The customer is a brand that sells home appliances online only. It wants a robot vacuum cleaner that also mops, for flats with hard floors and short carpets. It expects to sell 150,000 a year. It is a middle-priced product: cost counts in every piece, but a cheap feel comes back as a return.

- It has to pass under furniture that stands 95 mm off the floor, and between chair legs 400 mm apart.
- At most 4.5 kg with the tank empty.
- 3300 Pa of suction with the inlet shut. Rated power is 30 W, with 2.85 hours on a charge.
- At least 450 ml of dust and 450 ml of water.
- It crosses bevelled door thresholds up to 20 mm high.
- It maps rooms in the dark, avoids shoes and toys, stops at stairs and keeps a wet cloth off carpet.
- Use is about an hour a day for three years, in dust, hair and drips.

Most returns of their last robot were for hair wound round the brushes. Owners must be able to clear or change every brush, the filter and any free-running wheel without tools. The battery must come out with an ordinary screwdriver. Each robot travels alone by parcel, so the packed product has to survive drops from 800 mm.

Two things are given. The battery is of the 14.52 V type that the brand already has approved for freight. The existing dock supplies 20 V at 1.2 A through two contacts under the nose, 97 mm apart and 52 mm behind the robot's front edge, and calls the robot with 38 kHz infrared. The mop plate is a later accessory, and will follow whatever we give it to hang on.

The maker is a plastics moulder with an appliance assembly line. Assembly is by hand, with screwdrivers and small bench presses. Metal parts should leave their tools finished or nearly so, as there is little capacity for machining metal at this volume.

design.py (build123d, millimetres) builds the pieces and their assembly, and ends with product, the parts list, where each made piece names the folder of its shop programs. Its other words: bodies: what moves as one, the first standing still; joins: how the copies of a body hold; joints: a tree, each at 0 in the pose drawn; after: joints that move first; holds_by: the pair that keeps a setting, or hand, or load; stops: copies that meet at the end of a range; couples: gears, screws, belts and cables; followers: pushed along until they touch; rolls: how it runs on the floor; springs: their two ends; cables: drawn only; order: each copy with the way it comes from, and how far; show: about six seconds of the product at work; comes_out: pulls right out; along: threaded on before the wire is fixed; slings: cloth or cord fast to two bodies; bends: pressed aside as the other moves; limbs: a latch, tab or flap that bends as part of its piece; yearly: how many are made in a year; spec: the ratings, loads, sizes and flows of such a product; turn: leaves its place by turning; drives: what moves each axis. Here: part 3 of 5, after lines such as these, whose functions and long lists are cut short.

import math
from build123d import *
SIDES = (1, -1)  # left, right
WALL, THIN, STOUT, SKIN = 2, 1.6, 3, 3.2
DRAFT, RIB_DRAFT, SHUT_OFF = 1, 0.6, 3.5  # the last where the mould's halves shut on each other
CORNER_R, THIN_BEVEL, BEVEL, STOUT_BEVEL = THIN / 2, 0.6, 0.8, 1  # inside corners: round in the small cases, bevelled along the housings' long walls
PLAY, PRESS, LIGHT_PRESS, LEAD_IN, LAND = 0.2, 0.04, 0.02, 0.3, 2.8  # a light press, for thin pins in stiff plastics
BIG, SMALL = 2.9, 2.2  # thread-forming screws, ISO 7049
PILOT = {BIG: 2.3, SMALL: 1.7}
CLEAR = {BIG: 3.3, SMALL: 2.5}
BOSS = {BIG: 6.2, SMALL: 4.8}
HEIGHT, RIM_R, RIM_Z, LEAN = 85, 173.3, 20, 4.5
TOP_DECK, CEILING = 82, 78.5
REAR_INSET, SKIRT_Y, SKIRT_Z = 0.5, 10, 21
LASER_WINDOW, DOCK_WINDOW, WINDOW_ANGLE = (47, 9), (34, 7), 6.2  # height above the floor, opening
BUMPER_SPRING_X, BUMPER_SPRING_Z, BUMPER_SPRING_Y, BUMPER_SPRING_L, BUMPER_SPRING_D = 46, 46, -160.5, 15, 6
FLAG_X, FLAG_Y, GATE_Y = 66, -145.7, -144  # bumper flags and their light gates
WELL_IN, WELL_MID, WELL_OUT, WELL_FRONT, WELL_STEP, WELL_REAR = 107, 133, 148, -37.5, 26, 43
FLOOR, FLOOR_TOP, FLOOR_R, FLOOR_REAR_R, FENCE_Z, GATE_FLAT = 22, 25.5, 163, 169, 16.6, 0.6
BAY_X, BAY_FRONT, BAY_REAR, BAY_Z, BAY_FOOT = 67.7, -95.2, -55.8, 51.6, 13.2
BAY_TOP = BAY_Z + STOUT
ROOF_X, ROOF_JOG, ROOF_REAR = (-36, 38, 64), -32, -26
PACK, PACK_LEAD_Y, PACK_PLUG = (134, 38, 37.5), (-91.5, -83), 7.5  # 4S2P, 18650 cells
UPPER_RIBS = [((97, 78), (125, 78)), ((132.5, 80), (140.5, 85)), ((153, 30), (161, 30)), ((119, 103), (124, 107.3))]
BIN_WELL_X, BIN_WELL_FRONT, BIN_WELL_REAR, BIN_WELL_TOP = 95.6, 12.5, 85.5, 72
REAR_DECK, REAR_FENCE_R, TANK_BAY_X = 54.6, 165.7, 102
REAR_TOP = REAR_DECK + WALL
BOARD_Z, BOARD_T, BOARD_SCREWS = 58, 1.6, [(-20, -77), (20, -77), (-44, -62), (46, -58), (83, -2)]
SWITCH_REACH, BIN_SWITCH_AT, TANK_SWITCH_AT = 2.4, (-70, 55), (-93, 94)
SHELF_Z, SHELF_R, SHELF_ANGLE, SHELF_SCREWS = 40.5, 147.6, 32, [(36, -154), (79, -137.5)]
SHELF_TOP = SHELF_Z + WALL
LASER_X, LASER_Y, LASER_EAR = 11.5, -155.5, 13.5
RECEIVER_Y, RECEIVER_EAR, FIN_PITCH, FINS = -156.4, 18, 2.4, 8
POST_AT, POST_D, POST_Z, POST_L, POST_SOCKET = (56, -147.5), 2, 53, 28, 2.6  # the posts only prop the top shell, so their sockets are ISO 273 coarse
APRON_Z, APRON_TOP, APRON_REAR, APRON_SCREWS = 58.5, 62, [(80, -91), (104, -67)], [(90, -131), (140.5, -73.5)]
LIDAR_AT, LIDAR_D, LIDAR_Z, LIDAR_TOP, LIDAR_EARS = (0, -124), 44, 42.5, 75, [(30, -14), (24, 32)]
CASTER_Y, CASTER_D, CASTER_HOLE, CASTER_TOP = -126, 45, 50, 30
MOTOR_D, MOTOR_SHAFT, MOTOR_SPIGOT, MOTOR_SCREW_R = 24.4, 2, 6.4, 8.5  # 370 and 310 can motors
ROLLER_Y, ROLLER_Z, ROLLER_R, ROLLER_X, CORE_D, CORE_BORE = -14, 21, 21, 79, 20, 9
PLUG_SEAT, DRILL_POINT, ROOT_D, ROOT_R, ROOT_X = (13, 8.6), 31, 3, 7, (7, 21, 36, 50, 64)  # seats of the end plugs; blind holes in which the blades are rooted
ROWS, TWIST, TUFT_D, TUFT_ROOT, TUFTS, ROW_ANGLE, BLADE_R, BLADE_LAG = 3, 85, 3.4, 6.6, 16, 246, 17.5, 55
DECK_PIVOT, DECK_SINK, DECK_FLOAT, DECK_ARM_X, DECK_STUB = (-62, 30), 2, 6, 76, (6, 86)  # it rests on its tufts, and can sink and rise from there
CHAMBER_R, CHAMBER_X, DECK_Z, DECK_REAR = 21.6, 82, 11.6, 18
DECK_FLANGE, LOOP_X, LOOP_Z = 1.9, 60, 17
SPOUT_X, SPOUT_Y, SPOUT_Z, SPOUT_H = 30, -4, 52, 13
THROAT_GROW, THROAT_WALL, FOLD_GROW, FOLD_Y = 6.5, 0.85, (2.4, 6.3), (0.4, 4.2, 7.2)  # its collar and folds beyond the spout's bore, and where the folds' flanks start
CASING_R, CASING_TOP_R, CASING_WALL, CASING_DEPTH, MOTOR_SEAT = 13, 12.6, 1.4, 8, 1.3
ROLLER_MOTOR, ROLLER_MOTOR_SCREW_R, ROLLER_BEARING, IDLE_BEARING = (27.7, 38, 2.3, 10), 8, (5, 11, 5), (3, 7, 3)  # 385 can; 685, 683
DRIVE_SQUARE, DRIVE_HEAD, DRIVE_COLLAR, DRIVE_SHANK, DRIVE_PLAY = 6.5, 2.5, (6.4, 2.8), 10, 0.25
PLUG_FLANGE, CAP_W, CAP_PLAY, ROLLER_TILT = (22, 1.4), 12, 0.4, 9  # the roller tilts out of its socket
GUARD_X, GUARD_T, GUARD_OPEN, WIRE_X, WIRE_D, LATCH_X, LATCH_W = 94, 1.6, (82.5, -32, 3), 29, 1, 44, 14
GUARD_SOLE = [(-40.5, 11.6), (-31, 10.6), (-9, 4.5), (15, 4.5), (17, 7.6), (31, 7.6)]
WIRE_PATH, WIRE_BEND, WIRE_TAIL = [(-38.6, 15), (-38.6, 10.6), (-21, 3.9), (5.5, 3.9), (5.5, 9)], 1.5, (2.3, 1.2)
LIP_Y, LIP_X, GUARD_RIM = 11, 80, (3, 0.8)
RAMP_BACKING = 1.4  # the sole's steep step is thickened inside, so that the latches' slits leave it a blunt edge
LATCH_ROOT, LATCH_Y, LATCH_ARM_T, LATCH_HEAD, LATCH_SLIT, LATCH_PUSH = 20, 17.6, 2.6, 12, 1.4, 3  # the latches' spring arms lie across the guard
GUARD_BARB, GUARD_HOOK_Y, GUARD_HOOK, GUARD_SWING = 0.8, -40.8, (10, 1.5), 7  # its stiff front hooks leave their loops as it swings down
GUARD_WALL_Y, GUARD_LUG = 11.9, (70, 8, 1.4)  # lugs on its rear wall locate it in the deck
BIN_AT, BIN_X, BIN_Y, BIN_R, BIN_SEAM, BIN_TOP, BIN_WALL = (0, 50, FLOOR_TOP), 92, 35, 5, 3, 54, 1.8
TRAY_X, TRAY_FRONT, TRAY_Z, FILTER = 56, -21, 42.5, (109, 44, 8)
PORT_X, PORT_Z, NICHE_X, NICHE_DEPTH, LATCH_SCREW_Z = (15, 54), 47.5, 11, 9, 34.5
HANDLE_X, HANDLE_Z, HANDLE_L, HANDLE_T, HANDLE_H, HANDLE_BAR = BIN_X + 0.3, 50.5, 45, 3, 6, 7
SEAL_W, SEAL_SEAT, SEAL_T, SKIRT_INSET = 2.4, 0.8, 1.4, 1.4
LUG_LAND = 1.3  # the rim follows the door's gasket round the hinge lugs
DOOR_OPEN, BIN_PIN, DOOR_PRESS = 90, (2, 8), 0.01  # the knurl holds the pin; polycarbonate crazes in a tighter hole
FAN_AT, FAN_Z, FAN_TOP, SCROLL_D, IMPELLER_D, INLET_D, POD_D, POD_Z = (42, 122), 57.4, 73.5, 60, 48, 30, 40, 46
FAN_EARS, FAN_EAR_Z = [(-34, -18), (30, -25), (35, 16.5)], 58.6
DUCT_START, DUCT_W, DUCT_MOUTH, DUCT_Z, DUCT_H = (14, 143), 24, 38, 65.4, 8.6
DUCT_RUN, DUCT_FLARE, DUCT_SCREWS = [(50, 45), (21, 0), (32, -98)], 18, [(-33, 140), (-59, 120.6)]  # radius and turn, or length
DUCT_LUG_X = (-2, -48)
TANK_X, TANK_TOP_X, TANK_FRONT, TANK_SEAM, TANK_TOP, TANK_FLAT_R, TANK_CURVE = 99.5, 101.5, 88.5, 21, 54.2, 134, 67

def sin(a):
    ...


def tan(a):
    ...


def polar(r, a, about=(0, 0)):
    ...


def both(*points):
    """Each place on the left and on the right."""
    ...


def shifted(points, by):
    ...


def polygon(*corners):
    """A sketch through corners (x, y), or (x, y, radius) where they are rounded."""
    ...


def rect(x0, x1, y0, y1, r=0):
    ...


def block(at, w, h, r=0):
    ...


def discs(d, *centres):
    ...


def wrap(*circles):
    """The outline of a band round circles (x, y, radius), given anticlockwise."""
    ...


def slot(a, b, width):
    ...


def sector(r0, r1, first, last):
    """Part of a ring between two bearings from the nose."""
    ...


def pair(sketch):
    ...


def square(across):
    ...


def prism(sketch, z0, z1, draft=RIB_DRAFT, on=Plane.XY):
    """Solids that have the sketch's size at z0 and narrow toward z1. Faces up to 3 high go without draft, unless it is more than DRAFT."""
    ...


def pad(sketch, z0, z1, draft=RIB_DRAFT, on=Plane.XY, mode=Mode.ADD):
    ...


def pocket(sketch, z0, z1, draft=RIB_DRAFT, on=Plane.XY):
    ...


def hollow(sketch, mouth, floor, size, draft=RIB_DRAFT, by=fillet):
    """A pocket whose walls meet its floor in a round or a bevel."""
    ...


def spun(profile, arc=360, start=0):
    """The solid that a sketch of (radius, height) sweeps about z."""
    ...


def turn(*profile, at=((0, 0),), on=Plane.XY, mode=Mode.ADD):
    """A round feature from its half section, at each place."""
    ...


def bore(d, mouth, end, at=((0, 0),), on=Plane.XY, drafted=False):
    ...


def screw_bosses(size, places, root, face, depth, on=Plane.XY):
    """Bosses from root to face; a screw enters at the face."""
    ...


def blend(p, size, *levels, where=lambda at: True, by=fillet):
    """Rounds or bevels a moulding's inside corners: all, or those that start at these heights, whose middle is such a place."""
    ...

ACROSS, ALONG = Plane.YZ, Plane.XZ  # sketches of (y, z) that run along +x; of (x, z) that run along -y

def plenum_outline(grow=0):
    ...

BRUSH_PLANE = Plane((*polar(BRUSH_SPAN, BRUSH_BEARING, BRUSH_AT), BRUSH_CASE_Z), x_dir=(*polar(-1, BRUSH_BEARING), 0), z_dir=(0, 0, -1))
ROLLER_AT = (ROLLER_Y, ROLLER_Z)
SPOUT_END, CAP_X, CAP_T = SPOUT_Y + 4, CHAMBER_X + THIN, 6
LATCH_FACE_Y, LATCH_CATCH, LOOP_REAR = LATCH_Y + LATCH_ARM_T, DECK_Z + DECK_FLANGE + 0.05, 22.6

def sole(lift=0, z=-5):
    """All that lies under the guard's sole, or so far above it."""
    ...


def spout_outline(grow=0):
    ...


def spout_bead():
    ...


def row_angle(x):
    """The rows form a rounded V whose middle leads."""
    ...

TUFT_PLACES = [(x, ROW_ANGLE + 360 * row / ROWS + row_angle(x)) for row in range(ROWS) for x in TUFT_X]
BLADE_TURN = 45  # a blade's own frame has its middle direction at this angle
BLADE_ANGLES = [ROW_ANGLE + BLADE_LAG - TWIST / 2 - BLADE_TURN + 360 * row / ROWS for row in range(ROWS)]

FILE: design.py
ROOT_PLACES = [(x, row_angle(x) + TWIST / 2 + BLADE_TURN) for x, in both(*zip(ROOT_X))]
ROOT_HOLES = [(x, turned + a) for turned in BLADE_ANGLES for x, a in ROOT_PLACES]


def radial(d, r0, r1, places):
    """Round pegs or holes, each at a place along the roller and an angle round it."""
    peg = prism(discs(d), r0, r1, 0)[0]
    return [Pos(x, 0, 0) * Rot(a - 90, 0, 0) * peg for x, a in places]


OVER_PLUGS = [(x, a) for x, a in TUFT_PLACES if abs(x) > ROLLER_X - PLUG_SEAT[1]]
CORE_HOLES = [(TUFT_D, TUFT_ROOT, [place for place in TUFT_PLACES if place not in OVER_PLUGS]), (TUFT_D, CORE_BORE / 2, OVER_PLUGS), (ROOT_D, ROOT_R, ROOT_HOLES)]


def core_room():
    """The core's bore with the plugs' seats, and its holes. These are blind; the plugs are the floor of the last two at each end of a row."""
    r, floor = PLUG_SEAT[0] / 2, ROLLER_X - PLUG_SEAT[1]
    half = [(0, ROLLER_X), (r, ROLLER_X), (r, floor), (CORE_BORE / 2, floor - (r - CORE_BORE / 2) * tan(DRILL_POINT))]
    inside = ACROSS.location * spun(polygon(*half, *((u, -v) for u, v in half[::-1])))
    return [inside, *(hole for d, root, places in CORE_HOLES for hole in radial(d, root, CORE_D, places))]


def make_roller_core():
    with BuildPart() as p:
        pad(discs(CORE_D), -ROLLER_X, ROLLER_X, 0, ACROSS)
        add(core_room(), mode=Mode.SUBTRACT)
    return p.part


def make_tuft():
    r = TUFT_D / 2 + PRESS
    with BuildPart() as p:
        turn((0, TUFT_ROOT), (r, TUFT_ROOT), (r, ROLLER_R - 0.4), (r - 0.4, ROLLER_R - 0.05), (0, ROLLER_R))
    return p.part


BLADE_STATIONS = [(ROLLER_X - 1) * k / 8 for k in range(-8, 9)]


def twisted(section):
    """A section in (y, z), carried along the roller as its rows run."""
    return Solid.make_loft([(ACROSS.offset(x) * Rot(0, 0, row_angle(x) + TWIST / 2 + BLADE_TURN) * section).faces()[0].outer_wire() for x in BLADE_STATIONS])


def make_roller_blade():
    """Moulded onto the core, to which it bonds; its roots fill a row of blind holes, whose different directions lock it in."""
    r = CORE_D / 2
    half = [(r - 1.5, 2.3), (r + 0.5, 2.9), (r + 1.6, 1.2), (BLADE_R, 0.55)]  # its foot meets the core squarely
    with BuildPart() as p:
        add(twisted(polygon(*half, *((u, -v) for u, v in half[::-1]))))
        pocket(discs(CORE_D), -ROLLER_X, ROLLER_X, 0, ACROSS)
        add(radial(ROOT_D, ROOT_R, r + 0.3, ROOT_PLACES))
        for x in (-WIRE_X, WIRE_X):
            pocket(discs(2 * ROLLER_R) - discs(29), x - 1.5, x + 1.5, 0, ACROSS)
    return p.part


def roller_plug():
    """Closes the core, and keeps hair from the bearing."""
    r, (d, t) = PLUG_SEAT[0] / 2, PLUG_FLANGE
    turn((0, -8), (r - 0.5, -8), (r - 0.05, -7.4), (r + 0.02, 0), (d / 2, 0), (d / 2, t), (0, t))


def make_drive_plug():
    with BuildPart() as p:
        roller_plug()
        pocket(square(DRIVE_SQUARE + DRIVE_PLAY), -3.4, PLUG_FLANGE[1], -DRAFT)
        pocket(discs(PLUG_SEAT[0] - 2.6), -8, -5)
    return p.part


IDLE_PIN_SEAT = 6


def make_idle_plug():
    with BuildPart() as p:
        roller_plug()
        pocket(discs(PLUG_SEAT[0] - 2.6) - discs(7.6), -8, -0.4)
        bore(IDLE_BEARING[0] - PRESS, PLUG_FLANGE[1], -IDLE_PIN_SEAT)
    return p.part


def make_idle_cap():
    _, seat, width = IDLE_BEARING
    with BuildPart() as p:
        pad(block((0, 0), CAP_W, CAP_W - 0.1, 1), 0, CAP_T)
        bore(seat - PRESS, 0, width)
        pocket(discs(seat - 2), width, CAP_T - 1.4)
    return p.part


def barb_flanks(x, y, width, widest, end, draft=SHUT_OFF):
    """What lies between the flanks of a hook on each side, which draw from the height at which it is widest."""
    return prism(pair(block((x, y), width, 10)), widest, end, draft)


def barbs(section, flanks):
    """Hooks of that side view."""
    long = prism(polygon(*section), -100, 100, 0, ACROSS)[0]
    add([long & s for s in flanks])


def hook_flanks():
    return barb_flanks(LOOP_X, GUARD_HOOK_Y, GUARD_HOOK[0] + 0.6, GUARD_SOLE[0][1] + PLAY, LOOP_Z + 2 * WALL)


def latch_flanks(end=LATCH_CATCH + 2, draft=SHUT_OFF):
    return barb_flanks(LATCH_X, LATCH_Y, LATCH_HEAD, GUARD_SOLE[-1][1], end, draft)


def guard_hooks():
    (y, root), catch, t = (GUARD_HOOK_Y, GUARD_SOLE[0][1] + PLAY), LOOP_Z + WALL + 0.05, GUARD_HOOK[1]
    barbs([(y + 0.15, root), (y + t + 0.3, root), (y + t - 0.1, catch + 1.5), (y + 0.1, catch + 1.5), (y - GUARD_BARB, catch + 1), (y - GUARD_BARB, catch), (y, catch)], hook_flanks())


def guard_latches():
    """Each is a head with a finger tab and a barb, on an arm that bends forward by 1.3 at 0.9% of strain."""
    y, face, catch, z = LATCH_Y, LATCH_FACE_Y, LATCH_CATCH, GUARD_SOLE[-1][1]
    pad(pair(rect(LATCH_ROOT - 1, LATCH_X - LATCH_HEAD / 2 + 0.5, y, face)), z, DECK_Z - PLAY)
    head = [(y, z), (y + 0.15, 5), (face - 0.2, 5), (face, catch), (face + GUARD_BARB, catch), (face + GUARD_BARB, catch + 0.5), (face - 0.5, catch + 1.9), (y + 0.4, catch + 1.9)]
    barbs(head, latch_flanks() + latch_flanks(4, RIB_DRAFT))


def guard_outline():
    return rect(-GUARD_X, GUARD_X, GUARD_SOLE[0][0], GUARD_SOLE[-1][0], 2.5)


def make_brush_guard():
    (rear, z), gap = GUARD_SOLE[-1], LATCH_X - LATCH_W / 2
    slits = rect(LATCH_ROOT, gap + 1, LATCH_Y - LATCH_SLIT, LATCH_FACE_Y + LATCH_SLIT)
    with BuildPart() as p:
        pad(sole(GUARD_T) + (Pos(-RAMP_BACKING, 0) * sole(GUARD_T) & rect(GUARD_WALL_Y, rear, 0, DECK_Z)), -100, 100, 0, ACROSS)
        pad(pair(rect(GUARD_X - GUARD_T, 100, -30, rear + 5)), 3, DECK_Z)
        pad(block((0, GUARD_WALL_Y), 200, GUARD_LUG[2]), 3, DECK_Z)
        pad(pair(rect(LATCH_ROOT - WALL, LATCH_ROOT - 0.1, GUARD_WALL_Y, LATCH_FACE_Y + 4)), 3, DECK_Z - PLAY)  # the roots of the latches' arms
        pad(pair(block((GUARD_LUG[0], GUARD_WALL_Y), GUARD_LUG[1], GUARD_LUG[2] - 0.2)), DECK_Z, DECK_Z + DECK_FLANGE - PLAY)
        pad(block((CAP_X + CAP_T / 2, ROLLER_Y), THIN, CAP_W - 2), 3, ROLLER_Z - CAP_W / 2)
        for y, top in (WIRE_PATH[0], WIRE_PATH[-1]):
            pad(discs(3.6, *both((WIRE_X, y))), 3, top)
        pocket(sole(), -110, 110, 0, ACROSS)
        pad(rect(-100, 100, LATCH_FACE_Y, rear + 5) - rect(GUARD_RIM[0] - GUARD_X, GUARD_X - GUARD_RIM[0], 0, rear - GUARD_RIM[0]), z, z - GUARD_RIM[1])
        pad(guard_outline(), 3, 30, -RIB_DRAFT, mode=Mode.INTERSECT)
        pocket(rect(-GUARD_OPEN[0], *GUARD_OPEN, 1), 0, 20)
        pocket(discs(2 * CHAMBER_R - 0.6, ROLLER_AT), -GUARD_OPEN[0] + 1, GUARD_OPEN[0] - 1, 0, ACROSS)
        pocket(discs(2 * (CASING_R + PLAY), ROLLER_AT), 1 - GUARD_OPEN[0], GUARD_T + 0.3 - GUARD_X, 0, ACROSS)  # room for the belt casing
        pocket(pair(rect(gap, gap + LATCH_W, LATCH_Y - LATCH_SLIT, rear + 1) + slits), 0, 12, 0)
        for x, y in ((gap - THIN / 2, LATCH_FACE_Y + LATCH_SLIT), (gap + LATCH_W + THIN / 2, LATCH_Y - 1)):  # fins beside the latches
            for side in SIDES:
                pad(polygon((y, 8), (y, 6.4), (rear - 2, 5.4), (rear, 8)), side * (x - THIN / 2), side * (x + THIN / 2), 0, ACROSS)
        guard_latches()
        guard_hooks()
        pocket(discs(WIRE_D + 0.1, *both((WIRE_X, WIRE_PATH[0][0]), (WIRE_X, WIRE_PATH[-1][0]))), 0, 20, 0)
        for (y, low), way in ((WIRE_PATH[1], 1), (WIRE_PATH[-2], -1)):  # room for the wires' bends
            pocket(pair(block((WIRE_X, y + way * 0.7), WIRE_D + 0.1, 1.4)), 0, low + WIRE_BEND, 0)
        pocket(rect(-LIP_X, LIP_X, LIP_Y - 2.4, LIP_Y - 0.9), 4, 8, 0)
    return p.part


def bent_wire(path):
    with BuildPart() as p:
        with BuildLine(Plane.YZ) as way:
            FilletPolyline(*path, radius=WIRE_BEND)
        with BuildSketch(Plane((0, *path[0]), z_dir=Vector(0, *path[1]) - Vector(0, *path[0]))):
            Circle(WIRE_D / 2)
        sweep(path=way.line)
    return p.part


def make_guard_wire():
    (y0, z0), (y1, z1), (out, up) = WIRE_PATH[0], WIRE_PATH[-1], WIRE_TAIL  # its ends are bent over the bosses after fitting
    return bent_wire([(y0 - out, z0 + up), (y0, z0 + up), *WIRE_PATH[1:-1], (y1, z1 + up), (y1 + out, z1 + up)])


LIP_SECTION = [(LIP_Y - 2.42, 6.1), (LIP_Y - 2.42, 4.4), (LIP_Y - 4, 0.4), (LIP_Y - 3.1, 0.1), (LIP_Y - 0.88, 4.4), (LIP_Y - 0.88, 6.1)]


def make_guard_lip():
    with BuildPart() as p:
        pad(polygon(*LIP_SECTION), -LIP_X, LIP_X, 0, ACROSS)
    return p.part

def throat_stations():
    """Outside and inside, as (y, size beyond the spout's bore): cuff, three flanks of bellows, collar, flange and lip."""
    (low, high), (a, b, c), t, slant = FOLD_GROW, FOLD_Y, THROAT_WALL, 0.8
    cuff, flange, lip = SPOUT_Y + 0.5, BIN_WELL_FRONT + 0.1, BIN_AT[1] - BIN_Y + 0.7
    outer = [(cuff, low + 0.3), (a, low + 0.3), (a + slant, high), (b, high), (b + slant, low), (c, low), (c + slant, THROAT_GROW), (flange, THROAT_GROW),
             (flange + 0.05, THROAT_GROW + 2), (flange + 1.3, THROAT_GROW + 2), (lip, THROAT_GROW + 0.2)]
    inner = [(cuff, 1), (a + t - 0.3, 1), (a + slant + t, high - t), (b - t + 0.1, high - t), (b + slant - t + 0.1, low - t), (c + t - 0.1, low - t), (c + slant + t, THROAT_GROW - 1.3), (lip, THROAT_GROW - 1)]
    return outer, inner


def funnel(stations):
    return Solid.make_loft([(ALONG.offset(-y) * spout_outline(grow)).faces()[0].outer_wire() for y, grow in stations], ruled=True)


def make_throat():
    """Its cuff is stretched over the spout's bead, and its collar is shut in the slot of the bin's well. The folds are 19 long and span 10, for 7.3 of travel."""
    outer, inner = throat_stations()
    with BuildPart() as p:
        add(funnel(outer))
        add(funnel(inner), mode=Mode.SUBTRACT)
        add(spout_bead().moved(Pos(0, 0, -0.2)), mode=Mode.SUBTRACT)
    return p.part


# ---------------------------------------------------------------- Bin, with its origin under its middle

NICHE_Y, LATCH_FACE, LATCH_T, LATCH_BARB = BIN_Y - NICHE_DEPTH, BIN_Y - 4.6, 1.6, 1.2
BAR_H, BAR_LEAD = 2.6, (1, 2)  # the door's bar, and the depth and height of its lead-in for the latch
DOOR_AXIS, LUG_X = (-BIN_Y, BIN_SEAM), BIN_X - 5.5


def bin_outline(inset=0):
    return rect(-BIN_X + inset, BIN_X - inset, -BIN_Y + inset, BIN_Y - inset, BIN_R - inset)


def tray_outline(grow=0):
    return rect(-TRAY_X - grow, TRAY_X + grow, TRAY_FRONT - grow, BIN_Y - 2.4 + 3 * grow, 2 + grow)


def niche_outline(grow):
    return polygon((-NICHE_X - grow, NICHE_Y - grow, 1 + grow), (NICHE_X + grow, NICHE_Y - grow, 1 + grow), (NICHE_X + grow + 0.2, BIN_Y + 5), (-NICHE_X - grow - 0.2, BIN_Y + 5))


def round_lugs(grow, r=0):
    """The corners that the door leaves to the hinge lugs."""
    x, y = LUG_X - 0.3 - grow, -BIN_Y + 2.4 + grow
    return pair(polygon((x, -BIN_Y - 5), (BIN_X + 5, -BIN_Y - 5), (BIN_X + 5, y), (x, y, r)))


def make_bin_body():
    under_tray, roof = TRAY_Z - THIN, BIN_TOP - BIN_WALL
    with BuildPart() as p:
        pad(bin_outline(), BIN_SEAM, BIN_TOP)
        fillet(p.edges().group_by(Axis.Z)[-1], 1)
        keep = prism(tray_outline(BIN_WALL), BIN_TOP, under_tray) + prism(niche_outline(1.4), BIN_SEAM, TRAY_Z, -RIB_DRAFT)
        keep += prism(round_lugs(LUG_LAND, LUG_LAND / 2), BIN_SEAM, BIN_TOP, -RIB_DRAFT)
        add(prism(bin_outline(BIN_WALL), BIN_SEAM, roof)[0].cut(*keep), mode=Mode.SUBTRACT)
        blend(p, THIN_BEVEL, by=chamfer)
        pad(pair(rect(BIN_X - 5.5, BIN_X - 1, -2.6, 2.6)), HANDLE_Z - 2.6, roof, -RIB_DRAFT)
        pad(block((0, NICHE_Y - 1.4), BOSS[SMALL], 1.8), LATCH_SCREW_Z - 2.4, TRAY_Z, -RIB_DRAFT)
        hollow(tray_outline(), BIN_TOP, TRAY_Z, THIN_BEVEL, by=chamfer)
        pocket(Sketch([f for k in range(-2, 3) for f in block((k * 21, 1), 18.5, 38, 2).faces()]), TRAY_Z, under_tray)
        pocket(rect(*PORT_X, BIN_Y - 4, BIN_Y + 1), BIN_TOP, PORT_Z)
        pad(pair(block((12, FILTER_Y + FILTER[1] / 2 + 1.1), 10, 1.4)), TRAY_Z, TRAY_Z + 6)
        pocket(niche_outline(0), BIN_SEAM, under_tray)
        pad(discs(BOSS[SMALL], (0, LATCH_SCREW_Z)), 0.5 - NICHE_Y, -LATCH_FACE, DRAFT, ALONG)
        bore(PILOT[SMALL], -LATCH_FACE, 5.6 - LATCH_FACE, [(0, LATCH_SCREW_Z)], ALONG)
        pocket(Pos(0, -BIN_AT[2]) * spout_outline(), BIN_Y + 0.5, BIN_Y - 3, DRAFT, ALONG)
        for side in SIDES:
            x, h = side * BIN_X, HANDLE_H / 2 + 0.05
            pad(discs(5, (0, HANDLE_Z)), side * (BIN_X - 1), x, 0, ACROSS)
            pad(rect(-h - 4, -h, HANDLE_Z - h - 3, HANDLE_Z - h), side * (BIN_X - 1), x + side * HANDLE_T, DRAFT, ACROSS)  # the handle's stop
            bore(BIN_PIN[0] + PLAY, x, x - side * (BIN_PIN[1] - HANDLE_T), [(0, HANDLE_Z)], ACROSS)
            pad(discs(4, DOOR_AXIS), side * LUG_X, x, 0, ACROSS)
            pad(rect(-BIN_Y, -BIN_Y + BIN_R, BIN_SEAM, BIN_SEAM + 2), side * (BIN_X - 1.4), x, 0, ACROSS)
            bore(BIN_PIN[0] - DOOR_PRESS, x, side * LUG_X, [DOOR_AXIS], ACROSS)
    return p.part


def under_rim(inset):
    """The bin's open underside, inside its rim and the niche of the latch."""
    return bin_outline(inset) - rect(-NICHE_X - inset, NICHE_X + inset, NICHE_Y - inset, BIN_Y + 5)


def door_field(inset):
    """The same, round the hinge lugs."""
    return under_rim(inset) - round_lugs(inset)


def make_door_gasket():
    with BuildPart() as p:
        pad(door_field(0.1) - door_field(0.1 + SEAL_W), 0, SEAL_T)
    return p.part


def make_bin_door():
    top, ear = BIN_SEAM - 0.1, BIN_X + PLAY
    notch = lambda grow: rect(-8 - grow, 8 + grow, NICHE_Y + 0.8 - grow, BIN_Y + 5)
    with BuildPart() as p:
        pad(bin_outline() + pair(rect(45, LUG_X - 1, -BIN_Y - 1.9, -BIN_Y + 2)), PLAY, top)
        pad(pair(rect(BIN_X - 3, ear + 2.4, -BIN_Y + 2.4, -BIN_Y + 9)), PLAY, top)
        pocket(pair(rect(LUG_X - 0.3, ear, -BIN_Y - 3, -BIN_Y + 2.4)), 0, BIN_SEAM)
        for side in SIDES:
            pad(wrap((*DOOR_AXIS, 2), (-BIN_Y + 7, PLAY + 1.1, 1.1)), side * ear, side * (ear + 2.4), 0, ACROSS)
            bore(BIN_PIN[0] + 0.15, side * (ear + 2.4), side * ear, [DOOR_AXIS], ACROSS)
        ribs = [block((k * 2 * BIN_X / 6, 0), 1.1, 2 * BIN_Y) for k in range(-2, 3)] + [block((0, k * BIN_Y / 2), 2 * BIN_X, 1.1) for k in range(-1, 2)]
        pocket(under_rim(0) - door_field(SEAL_W + PLAY), top, top - SEAL_SEAT)
        pad(((Sketch() + ribs) & door_field(SEAL_W + 1)) + (door_field(SEAL_W + PLAY) - door_field(SEAL_W + 1.4)), top, top + 1)
        pocket(notch(0), 0, BIN_SEAM)
        edge, crest = LATCH_FACE + LATCH_T + 0.15, top + BAR_H
        bar = polygon((edge, top), (BIN_Y, top), (BIN_Y, crest), (edge + BAR_LEAD[0], crest), (edge, crest - BAR_LEAD[1]))
        pad(bar, -NICHE_X + 0.6, NICHE_X - 0.6, 0, ACROSS)  # the latch catches under this bar
    return p.part


def make_bin_latch():
    out, catch = LATCH_FACE + LATCH_T, BIN_SEAM - 0.2
    with BuildPart() as p:
        pad(polygon((-7.5, 0.4), (7.5, 0.4), (7.5, 20), (10.6, 24), (10.6, 40.4, 3), (-10.6, 40.4, 3), (-10.6, 24), (-7.5, 20)), -LATCH_FACE, -out, 0, ALONG)
        pad(slot((0, 13), (0, 22), 13), -out, -out - 1.6, 10, ALONG)
        pad(polygon((out - 0.5, 0.4), (out + 0.2, 0.4), (out + LATCH_BARB, catch - 0.5), (out + LATCH_BARB, catch), (out - 0.5, catch)), -7.5, 7.5, 0, ACROSS)
        pocket(discs(CLEAR[SMALL], (0, LATCH_SCREW_Z)), -LATCH_FACE, -out, 0, ALONG)
    return p.part


def make_bin_handle():
    x, h = HANDLE_X, HANDLE_H / 2
    with BuildPart() as p:
        frame = polygon((-x - HANDLE_T, 6), (-x - HANDLE_T, -HANDLE_L, 9), (x + HANDLE_T, -HANDLE_L, 9), (x + HANDLE_T, 6), (x, 6), (x, HANDLE_BAR - HANDLE_L, 5), (-x, HANDLE_BAR - HANDLE_L, 5), (-x, 6))
        pad(frame, 0, h)
        pad(frame, 0, -h)
        for side in SIDES:
            bore(BIN_PIN[0] - LIGHT_PRESS, side * (x + HANDLE_T), side * x, on=ACROSS)
    return p.part


def make_bin_pin():
    return pin(*BIN_PIN)


def round_tray(outer, inner):
    """A frame along the wall of the filter's tray, open at the port."""
    outline = lambda grow: rect(-TRAY_X - grow, TRAY_X + grow, TRAY_FRONT - grow, BIN_Y - 2.4 + grow, max(2 + grow, 0))
    return outline(outer) - outline(inner) - rect(PORT_X[0], TRAY_X - SKIRT_INSET, BIN_Y - 6, BIN_Y)


def make_tray_gasket():
    with BuildPart() as p:
        pad(round_tray(0.6, -SKIRT_INSET), 0, 2)
    return p.part


def make_filter_lid():
    with BuildPart() as p:
        pad(rect(-TRAY_X - 3, TRAY_X + 3, TRAY_FRONT - 3, BIN_Y - 0.6, 3), BIN_TOP, BIN_TOP + 1.5)
        pad(round_tray(-SKIRT_INSET, -SKIRT_INSET - THIN), BIN_TOP, TRAY_Z + MESH_T + FILTER[2])  # presses the filter's frame on its seat
    return p.part


MESH_T, FILTER_Y = 0.5, 1.5


def make_mesh():
    with BuildPart() as p:
        pad(block((0, 0), FILTER[0] + 1, FILTER[1] - 1, 2), 0, MESH_T)
    return p.part


def make_filter():
    w, d, h = FILTER
    with BuildPart() as p:
        pad(block((0, 0), w + 2, d, 2) - block((0, 0), w - 8, d - 4), 0, h, 0)
        pleats = [((k / 40 - 0.5) * (w - 7), 0.5 + (h - 2.4) * (k % 2)) for k in range(41)]
        pad(polygon(*pleats, *((x, z + 1.4) for x, z in pleats[::-1])), 1.5 - d / 2, d / 2 - 1.5, 0, ALONG)
    return p.part


PORT_MIDDLE = (sum(PORT_X) / 2, (PORT_Z + BIN_TOP) / 2 - 0.25)


def make_port_gasket():
    w, h = PORT_X[1] - PORT_X[0], BIN_TOP - PORT_Z
    with BuildPart() as p:
        pad(block((0, 0), w + 8, h + 3.5, 2) - block((0, 0), w, h - 0.8, 1), 0, 2.2)
    return p.part


# ---------------------------------------------------------------- Fan and duct

def make_fan():
    mouth = (DUCT_START[0] - FAN_AT[0], DUCT_START[1] - FAN_AT[1])
    scroll = lambda inset: discs(SCROLL_D - 2 * inset, (2, 2)) + rect(mouth[0] - inset, 2, mouth[1] - DUCT_W / 2 + inset, mouth[1] + DUCT_W / 2 - 1.2 - inset)
    with BuildPart() as p:
        pad(scroll(0), FAN_Z, FAN_TOP, 0)
        pad(rect(PORT_X[0] - 3 - FAN_AT[0], PORT_X[1] + 5 - FAN_AT[0], TANK_FRONT + 0.3 - FAN_AT[1], 3), FAN_TOP, FAN_TOP - 1.5)
        for ear in FAN_EARS:
            pad(slot(ear, (0, 0), 11) - discs(7, ear), FAN_EAR_Z, FAN_EAR_Z + 2)
        pocket(scroll(1.6), FAN_Z + 1.4, FAN_TOP - 1.5, 0)
        pocket(discs(INLET_D), FAN_TOP, FAN_TOP - 2)
        turn((0, POD_Z + 2.6), (15, POD_Z + 2.6), (17, POD_Z + 4), (17, FAN_Z), (0, FAN_Z))
        pocket(discs(3.1), FAN_Z + 2, POD_Z + 4, 0)
    return p.part


def make_impeller():
    z, r = FAN_Z + 1.8, IMPELLER_D / 2
    blade = polygon((10, 0), (17, -4.4), (r - 2.4, -10), (r - 3.2, -10.5), (16.5, -5.2), (9.7, -0.9))
    with BuildPart() as p:
        turn((0, POD_Z + 4.1), (1.5, POD_Z + 4.1), (1.5, z), (r, z), (r, z + 1), (8, z + 1.4), (3, z + 6), (0, z + 7))
        pad(Sketch([(Rot(0, 0, 40 * k) * blade).faces()[0] for k in range(9)]), z + 0.5, FAN_TOP - 3, 0)
        pad(discs(2 * r) - discs(INLET_D), FAN_TOP - 3, FAN_TOP - 2)
    return p.part


def make_fan_mount():
    z = FAN_EAR_Z - REAR_TOP
    with BuildPart() as p:
        turn((2.4, 0), (5, 0), (5, z), (3.5, z), (3.5, z + 2), (5, z + 2), (4.2, z + 4), (2.4, z + 4))
    return p.part


def make_fan_gasket():
    with BuildPart() as p:
        pad(plenum_outline(THIN + 1.2) - plenum_outline(-1), 0, 2)
    return p.part


def make_intake_gasket():
    """Closes the gap between the bin's well and the fan's intake."""
    x0, x1 = PORT_X
    with BuildPart() as p:
        pad(rect(x0 - 3, x1 + 5, -2.2, CEILING - PLAY - BIN_AT[2] - PORT_Z) - rect(x0 + 1, x1 + 1, 0.2, 10), 0, 0.9)
    return p.part


def duct_stations():
    """Place and heading at each end of a bend or straight, and in the middle of each bend."""
    at, heading, out = DUCT_START, 180, []
    for size, turn_by in DUCT_RUN:
        side = math.copysign(90, turn_by)
        centre = polar(size, heading + side, at)
        run = [(polar(size, heading - side + k * turn_by, centre), heading + k * turn_by) for k in (0, 0.5, 1)] if turn_by else [(at, heading), (polar(size, heading, at), heading)]
        out.append(run)
        at, heading = run[-1]
    return out


DUCT_NECK, DUCT_HEADING = duct_stations()[-1][-1]
DUCT_END = Pos(*polar(DUCT_FLARE, DUCT_HEADING, DUCT_NECK)) * Rot(0, 0, DUCT_HEADING)


def duct_outline(inset=0):
    edges, corners = [], []
    for side in (90, -90):
        beside = lambda at, heading, width=DUCT_W: polar(width / 2 - inset, heading + side, at)
        for run in duct_stations():
            edges.append((Edge.make_three_point_arc if len(run) == 3 else Edge.make_line)(*(beside(*s) for s in run)))
        start, end = beside(DUCT_START, 180), beside(polar(DUCT_FLARE, DUCT_HEADING, DUCT_NECK), DUCT_HEADING, DUCT_MOUTH)
        edges.append(Edge.make_tangent_arc(beside(DUCT_NECK, DUCT_HEADING), (*polar(1, DUCT_HEADING), 0), end))
        corners.append((start, end))
    face = Face(Wire(edges + [Edge.make_line(a, b) for a, b in zip(*corners)]))
    return Sketch([face if face.normal_at().Z > 0 else -face])


def duct_half(way):
    """An S-shaped channel that widens to a flange."""
    rim_z, w = DUCT_Z + way * DUCT_H, DUCT_MOUTH / 2
    pad(duct_outline(), DUCT_Z, rim_z)
    pad(DUCT_END * rect(-1.6, 0, -w - 3.5, w + 3.5), DUCT_Z, rim_z + (2.5 if way > 0 else 0))
    pocket(duct_outline(THIN), DUCT_Z, rim_z - way * THIN)
    pocket(DUCT_END * rect(-1, 1, -w + THIN + 1, w - THIN - 1) + block(DUCT_START, 2, DUCT_W - 2 * THIN - 0.4), DUCT_Z, rim_z - way * THIN)


def make_duct_base():
    with BuildPart() as p:
        duct_half(-1)
        ears = Sketch([f for s in DUCT_SCREWS for f in discs(11.4, s).faces()]) - duct_outline(0.8)
        pad(ears, DUCT_Z, DUCT_Z - THIN)
        pocket(discs(CLEAR[SMALL], *DUCT_SCREWS), DUCT_Z, DUCT_Z - THIN)
        for x in DUCT_LUG_X:  # lugs that locate the top for welding
            lugs = duct_outline(-1.4) & rect(x - 2, x + 2, 0, 200)
            pad(lugs - duct_outline(0.8), DUCT_Z, DUCT_Z - THIN)
            pad(lugs - duct_outline(-0.1), DUCT_Z, DUCT_Z + 2)
    return p.part


def make_duct_top():
    with BuildPart() as p:
        duct_half(1)
    return p.part


def make_duct_lining():
    with BuildPart() as p:
        pad(duct_outline(1) - DUCT_END * rect(-4, 4, -30, 30), 0, 4, 0)
    return p.part


def make_outlet_pad():
    with BuildPart() as p:
        pad(block((0, 0), DUCT_MOUTH + 2, 2 * DUCT_H, 2), 0, 2)
    return p.part


# ---------------------------------------------------------------- Nose

LASER_SCREWS = both((LASER_X + LASER_EAR, LASER_Y))
RECEIVER_SCREWS = both((RECEIVER_EAR, RECEIVER_Y))
GATE_SCREWS = both((FLAG_X, GATE_Y + 7))
LIDAR_SCREWS = shifted(both(*LIDAR_EARS), LIDAR_AT)
RECEIVER_Z, SHIELD_Z = SHELF_Z - 4, BOARD_Z + WALL


def make_sensor_bracket():
    seat = BUMPER_SPRING_Y + BUMPER_SPRING_L
    w = BUMPER_SPRING_D / 2 + 0.5
    with BuildPart() as p:
        pad(sector(SHELF_R, FLOOR_R, -SHELF_ANGLE, SHELF_ANGLE), SHELF_Z, SHELF_TOP)
        pad(pair(rect(BUMPER_SPRING_X - w - THIN, BUMPER_SPRING_X + w + THIN, seat - 7, seat + WALL) - rect(BUMPER_SPRING_X - w, BUMPER_SPRING_X + w, seat - 8, seat)), SHELF_TOP, BUMPER_SPRING_Z + 4)
        pad(discs(5.4, *both(POST_AT)), SHELF_TOP, POST_Z + 6)
        bore(POST_D - LIGHT_PRESS, POST_Z + 6, POST_Z, both(POST_AT), drafted=True)
        pocket(discs(2.4, *both(POST_AT)), SHELF_Z, POST_Z - 1.5)
        pad(discs(BOSS[SMALL], *LASER_SCREWS, *GATE_SCREWS), SHELF_Z, SHELF_Z - 4)
        bore(PILOT[SMALL], SHELF_TOP, SHELF_Z - 4, LASER_SCREWS + GATE_SCREWS, drafted=True)
        screw_bosses(SMALL, RECEIVER_SCREWS, SHELF_Z, RECEIVER_Z, 5.5)
        pad(Sketch([f for k in range(FINS) for f in block(((k - (FINS - 1) / 2) * FIN_PITCH, 1.7 - FLOOR_R), 1.35, 2.6).faces()]), SHELF_Z, DOCK_WINDOW[0] - 3.5)
        pocket(discs(CLEAR[SMALL], *both(*SHELF_SCREWS)), SHELF_Z, SHELF_TOP)
    return p.part


def lidar_plate(d):
    return discs(d) + [slot((0, 0), ear, 6.4) for ear in both(*LIDAR_EARS)] - discs(CLEAR[SMALL], *both(*LIDAR_EARS))


def apron_outline():
    (x0, y0), (x1, y1) = APRON_REAR
    return discs(2 * FLOOR_R) & polygon((-200, -200), (200, -200), (200, y1), (x1, y1), (x0, y0), (-x0, y0), (-x1, y1), (-200, y1))


def make_lidar_apron():
    """Floor and back wall of the room that the lidar looks through; it keeps dust from the boards."""
    motor, r = tuple(BRUSH_PLANE.origin)[:2], MOTOR_D / 2 + 4.5
    seat = discs(LIDAR_D + 10) + [slot((0, 0), ear, 7.4) for ear in both(*LIDAR_EARS)] + rect(-LIDAR_EARS[1][0], LIDAR_EARS[1][0], 10, 40)
    with BuildPart() as p:
        pad(apron_outline(), APRON_Z, APRON_TOP)
        pad((apron_outline() - apron_outline().moved(Pos(0, -2.6))) & rect(-148, 148, -100, 0), APRON_TOP, CEILING - PLAY)
        pad(discs(2 * r + 5, motor), APRON_TOP, APRON_TOP + 2.6, 30)
        pocket(discs(2 * r, motor), APRON_Z, APRON_TOP + 0.4)
        pocket(Pos(*LIDAR_AT) * seat, APRON_Z, CEILING, -RIB_DRAFT)
        pocket(discs(6.2, *both(POST_AT)) + discs(CLEAR[SMALL], *both(*APRON_SCREWS)), APRON_Z, APRON_TOP, -RIB_DRAFT)
    return p.part


def make_lidar_shield():
    r = LIDAR_D / 2 + 1
    with BuildPart() as p:
        pad(lidar_plate(2 * r + 7), SHIELD_Z, SHIELD_Z + 1.5)
        turn((0, SHIELD_Z), (r + 1.5, SHIELD_Z), (r + 0.9, LIDAR_TOP + 3, 2.5), (0, LIDAR_TOP + 3))
        turn((0, SHIELD_Z), (r, SHIELD_Z), (r - 0.55, LIDAR_TOP + 1.5, 1), (0, LIDAR_TOP + 1.5), mode=Mode.SUBTRACT)
    return p.part


# ---------------------------------------------------------------- Chassis and main board

FAN_POSTS = shifted(FAN_EARS, FAN_AT)
MOUNT_TOP, BIN_SWITCH_Z = FAN_EAR_Z + 4, FLOOR_TOP + PLAY - SWITCH_REACH


def bay_outline(grow=0):
    return rect(-BAY_X - grow, BAY_X + grow, BAY_FRONT - grow, BAY_REAR + grow, 2 + grow)


def caster_outline(grow=0):
    return discs(CASTER_HOLE + 2 * grow, (0, CASTER_Y)) + rect(-12 - grow, 12 + grow, CASTER_Y, BAY_FRONT - 2.6 + grow, 1)


def bin_well_outline(grow=0):
    return rect(-BIN_WELL_X - grow, BIN_WELL_X + grow, BIN_WELL_FRONT - grow, BIN_WELL_REAR + grow, 1.5)


ROOF_SIDE = CAP_X + CAP_T + 4


def roof_outline(wall):
    """Over the brush deck; it carries the main board and stops the deck."""
    (x0, x1, x2), front, rear = ROOF_X, BAY_REAR + 1, BIN_WELL_FRONT - 1
    return polygon((x0, front), (x2, front), (x2, ROOF_JOG), (ROOF_SIDE + wall, ROOF_JOG), (ROOF_SIDE + wall, rear), (x1, rear), (x1, ROOF_REAR), (x0, ROOF_REAR))


def tank_bay_outline(grow=0):
    return rect(-TANK_BAY_X - grow, TANK_BAY_X + grow, TANK_FRONT - 0.5 - grow, 200, 3 + grow)


def ribs(*lines, width=2.4):
    """Straight ribs between pairs of places, on both sides."""
    return Sketch() + [polygon(*(polar(width / 2, math.degrees(math.atan2(b[1] - a[1], side * (b[0] - a[0]))) + turn_by, (side * end[0], end[1]))
                                 for end, turn_by in ((a, 90), (a, -90), (b, -90), (b, 90)))) for a, b in lines for side in SIDES]


def ribbed(fences):
    """The rear fences with the upper ribs, which join them in rounds."""
    joints = lambda face: face.vertices().filter_by(lambda v: abs(math.hypot(v.X, v.Y) + STOUT - REAR_FENCE_R) < 0.01).sort_by(Axis.Y)[1:-1]
    plan = ribs(*UPPER_RIBS) + [face.fillet_2d(WALL / 2, face.vertices()) for face in fences.faces()]
    return Sketch([face.fillet_2d(STOUT / 2, joints(face)) if joints(face) else face for face in plan.faces()])


def pack_chimney():
    """The pack's plug runs down it as the pack is drawn out."""
    return prism(rect(BAY_X - 2, BAY_X + PACK_PLUG, *PACK_LEAD_Y), BAY_TOP, BAY_FOOT, -SHUT_OFF)


def under_roof():
    """The walls under the roof end on its leaning sides."""
    return prism(roof_outline(2 * STOUT), BAY_Z, FLOOR, -SHUT_OFF)[0]


def tank_bay_end():
    """The bay's walls end on this cone, which leans with the skirt."""
    return prism(discs(2 * (FLOOR_REAR_R - 0.1)), FLOOR, REAR_TOP, LEAN + 0.5)[0]


def fence_gap():
    """The fences under the wheel wells are open in front."""
    return prism(pair(rect(WELL_IN + 2, 200, -100, -26)), FLOOR, FENCE_Z - 1, -SHUT_OFF)


def stub_slot(side, mouth=DECK_ARM_X):
    """The deck's pivots go in from below."""
    (y, z), r = DECK_PIVOT, DECK_STUB[0] / 2 + 0.1
    return prism(wrap((y, z, r), (y, z - 12, r + 12 * sin(SHUT_OFF))), side * mouth, side * DECK_STUB[1], 0, ACROSS)[0]


def floor_outline():
    return (discs(2 * FLOOR_R) & rect(-200, 200, GATE_FLAT - FLOOR_R, 200)) + (discs(2 * FLOOR_REAR_R) & rect(-200, 200, SKIRT_Y, 200))


def flared(d, places, face, root, draft=RIB_DRAFT):
    """Bosses that have their size at the face, and grow out of a floor on a conical foot."""
    r, sunk = d / 2 + abs(face - root) * tan(draft), root - math.copysign(0.5, face - root)
    turn((0, sunk), (r + STOUT_BEVEL, sunk), (r + STOUT_BEVEL, root), (r, root + math.copysign(STOUT_BEVEL, face - root)), (d / 2, face), (0, face), at=places)
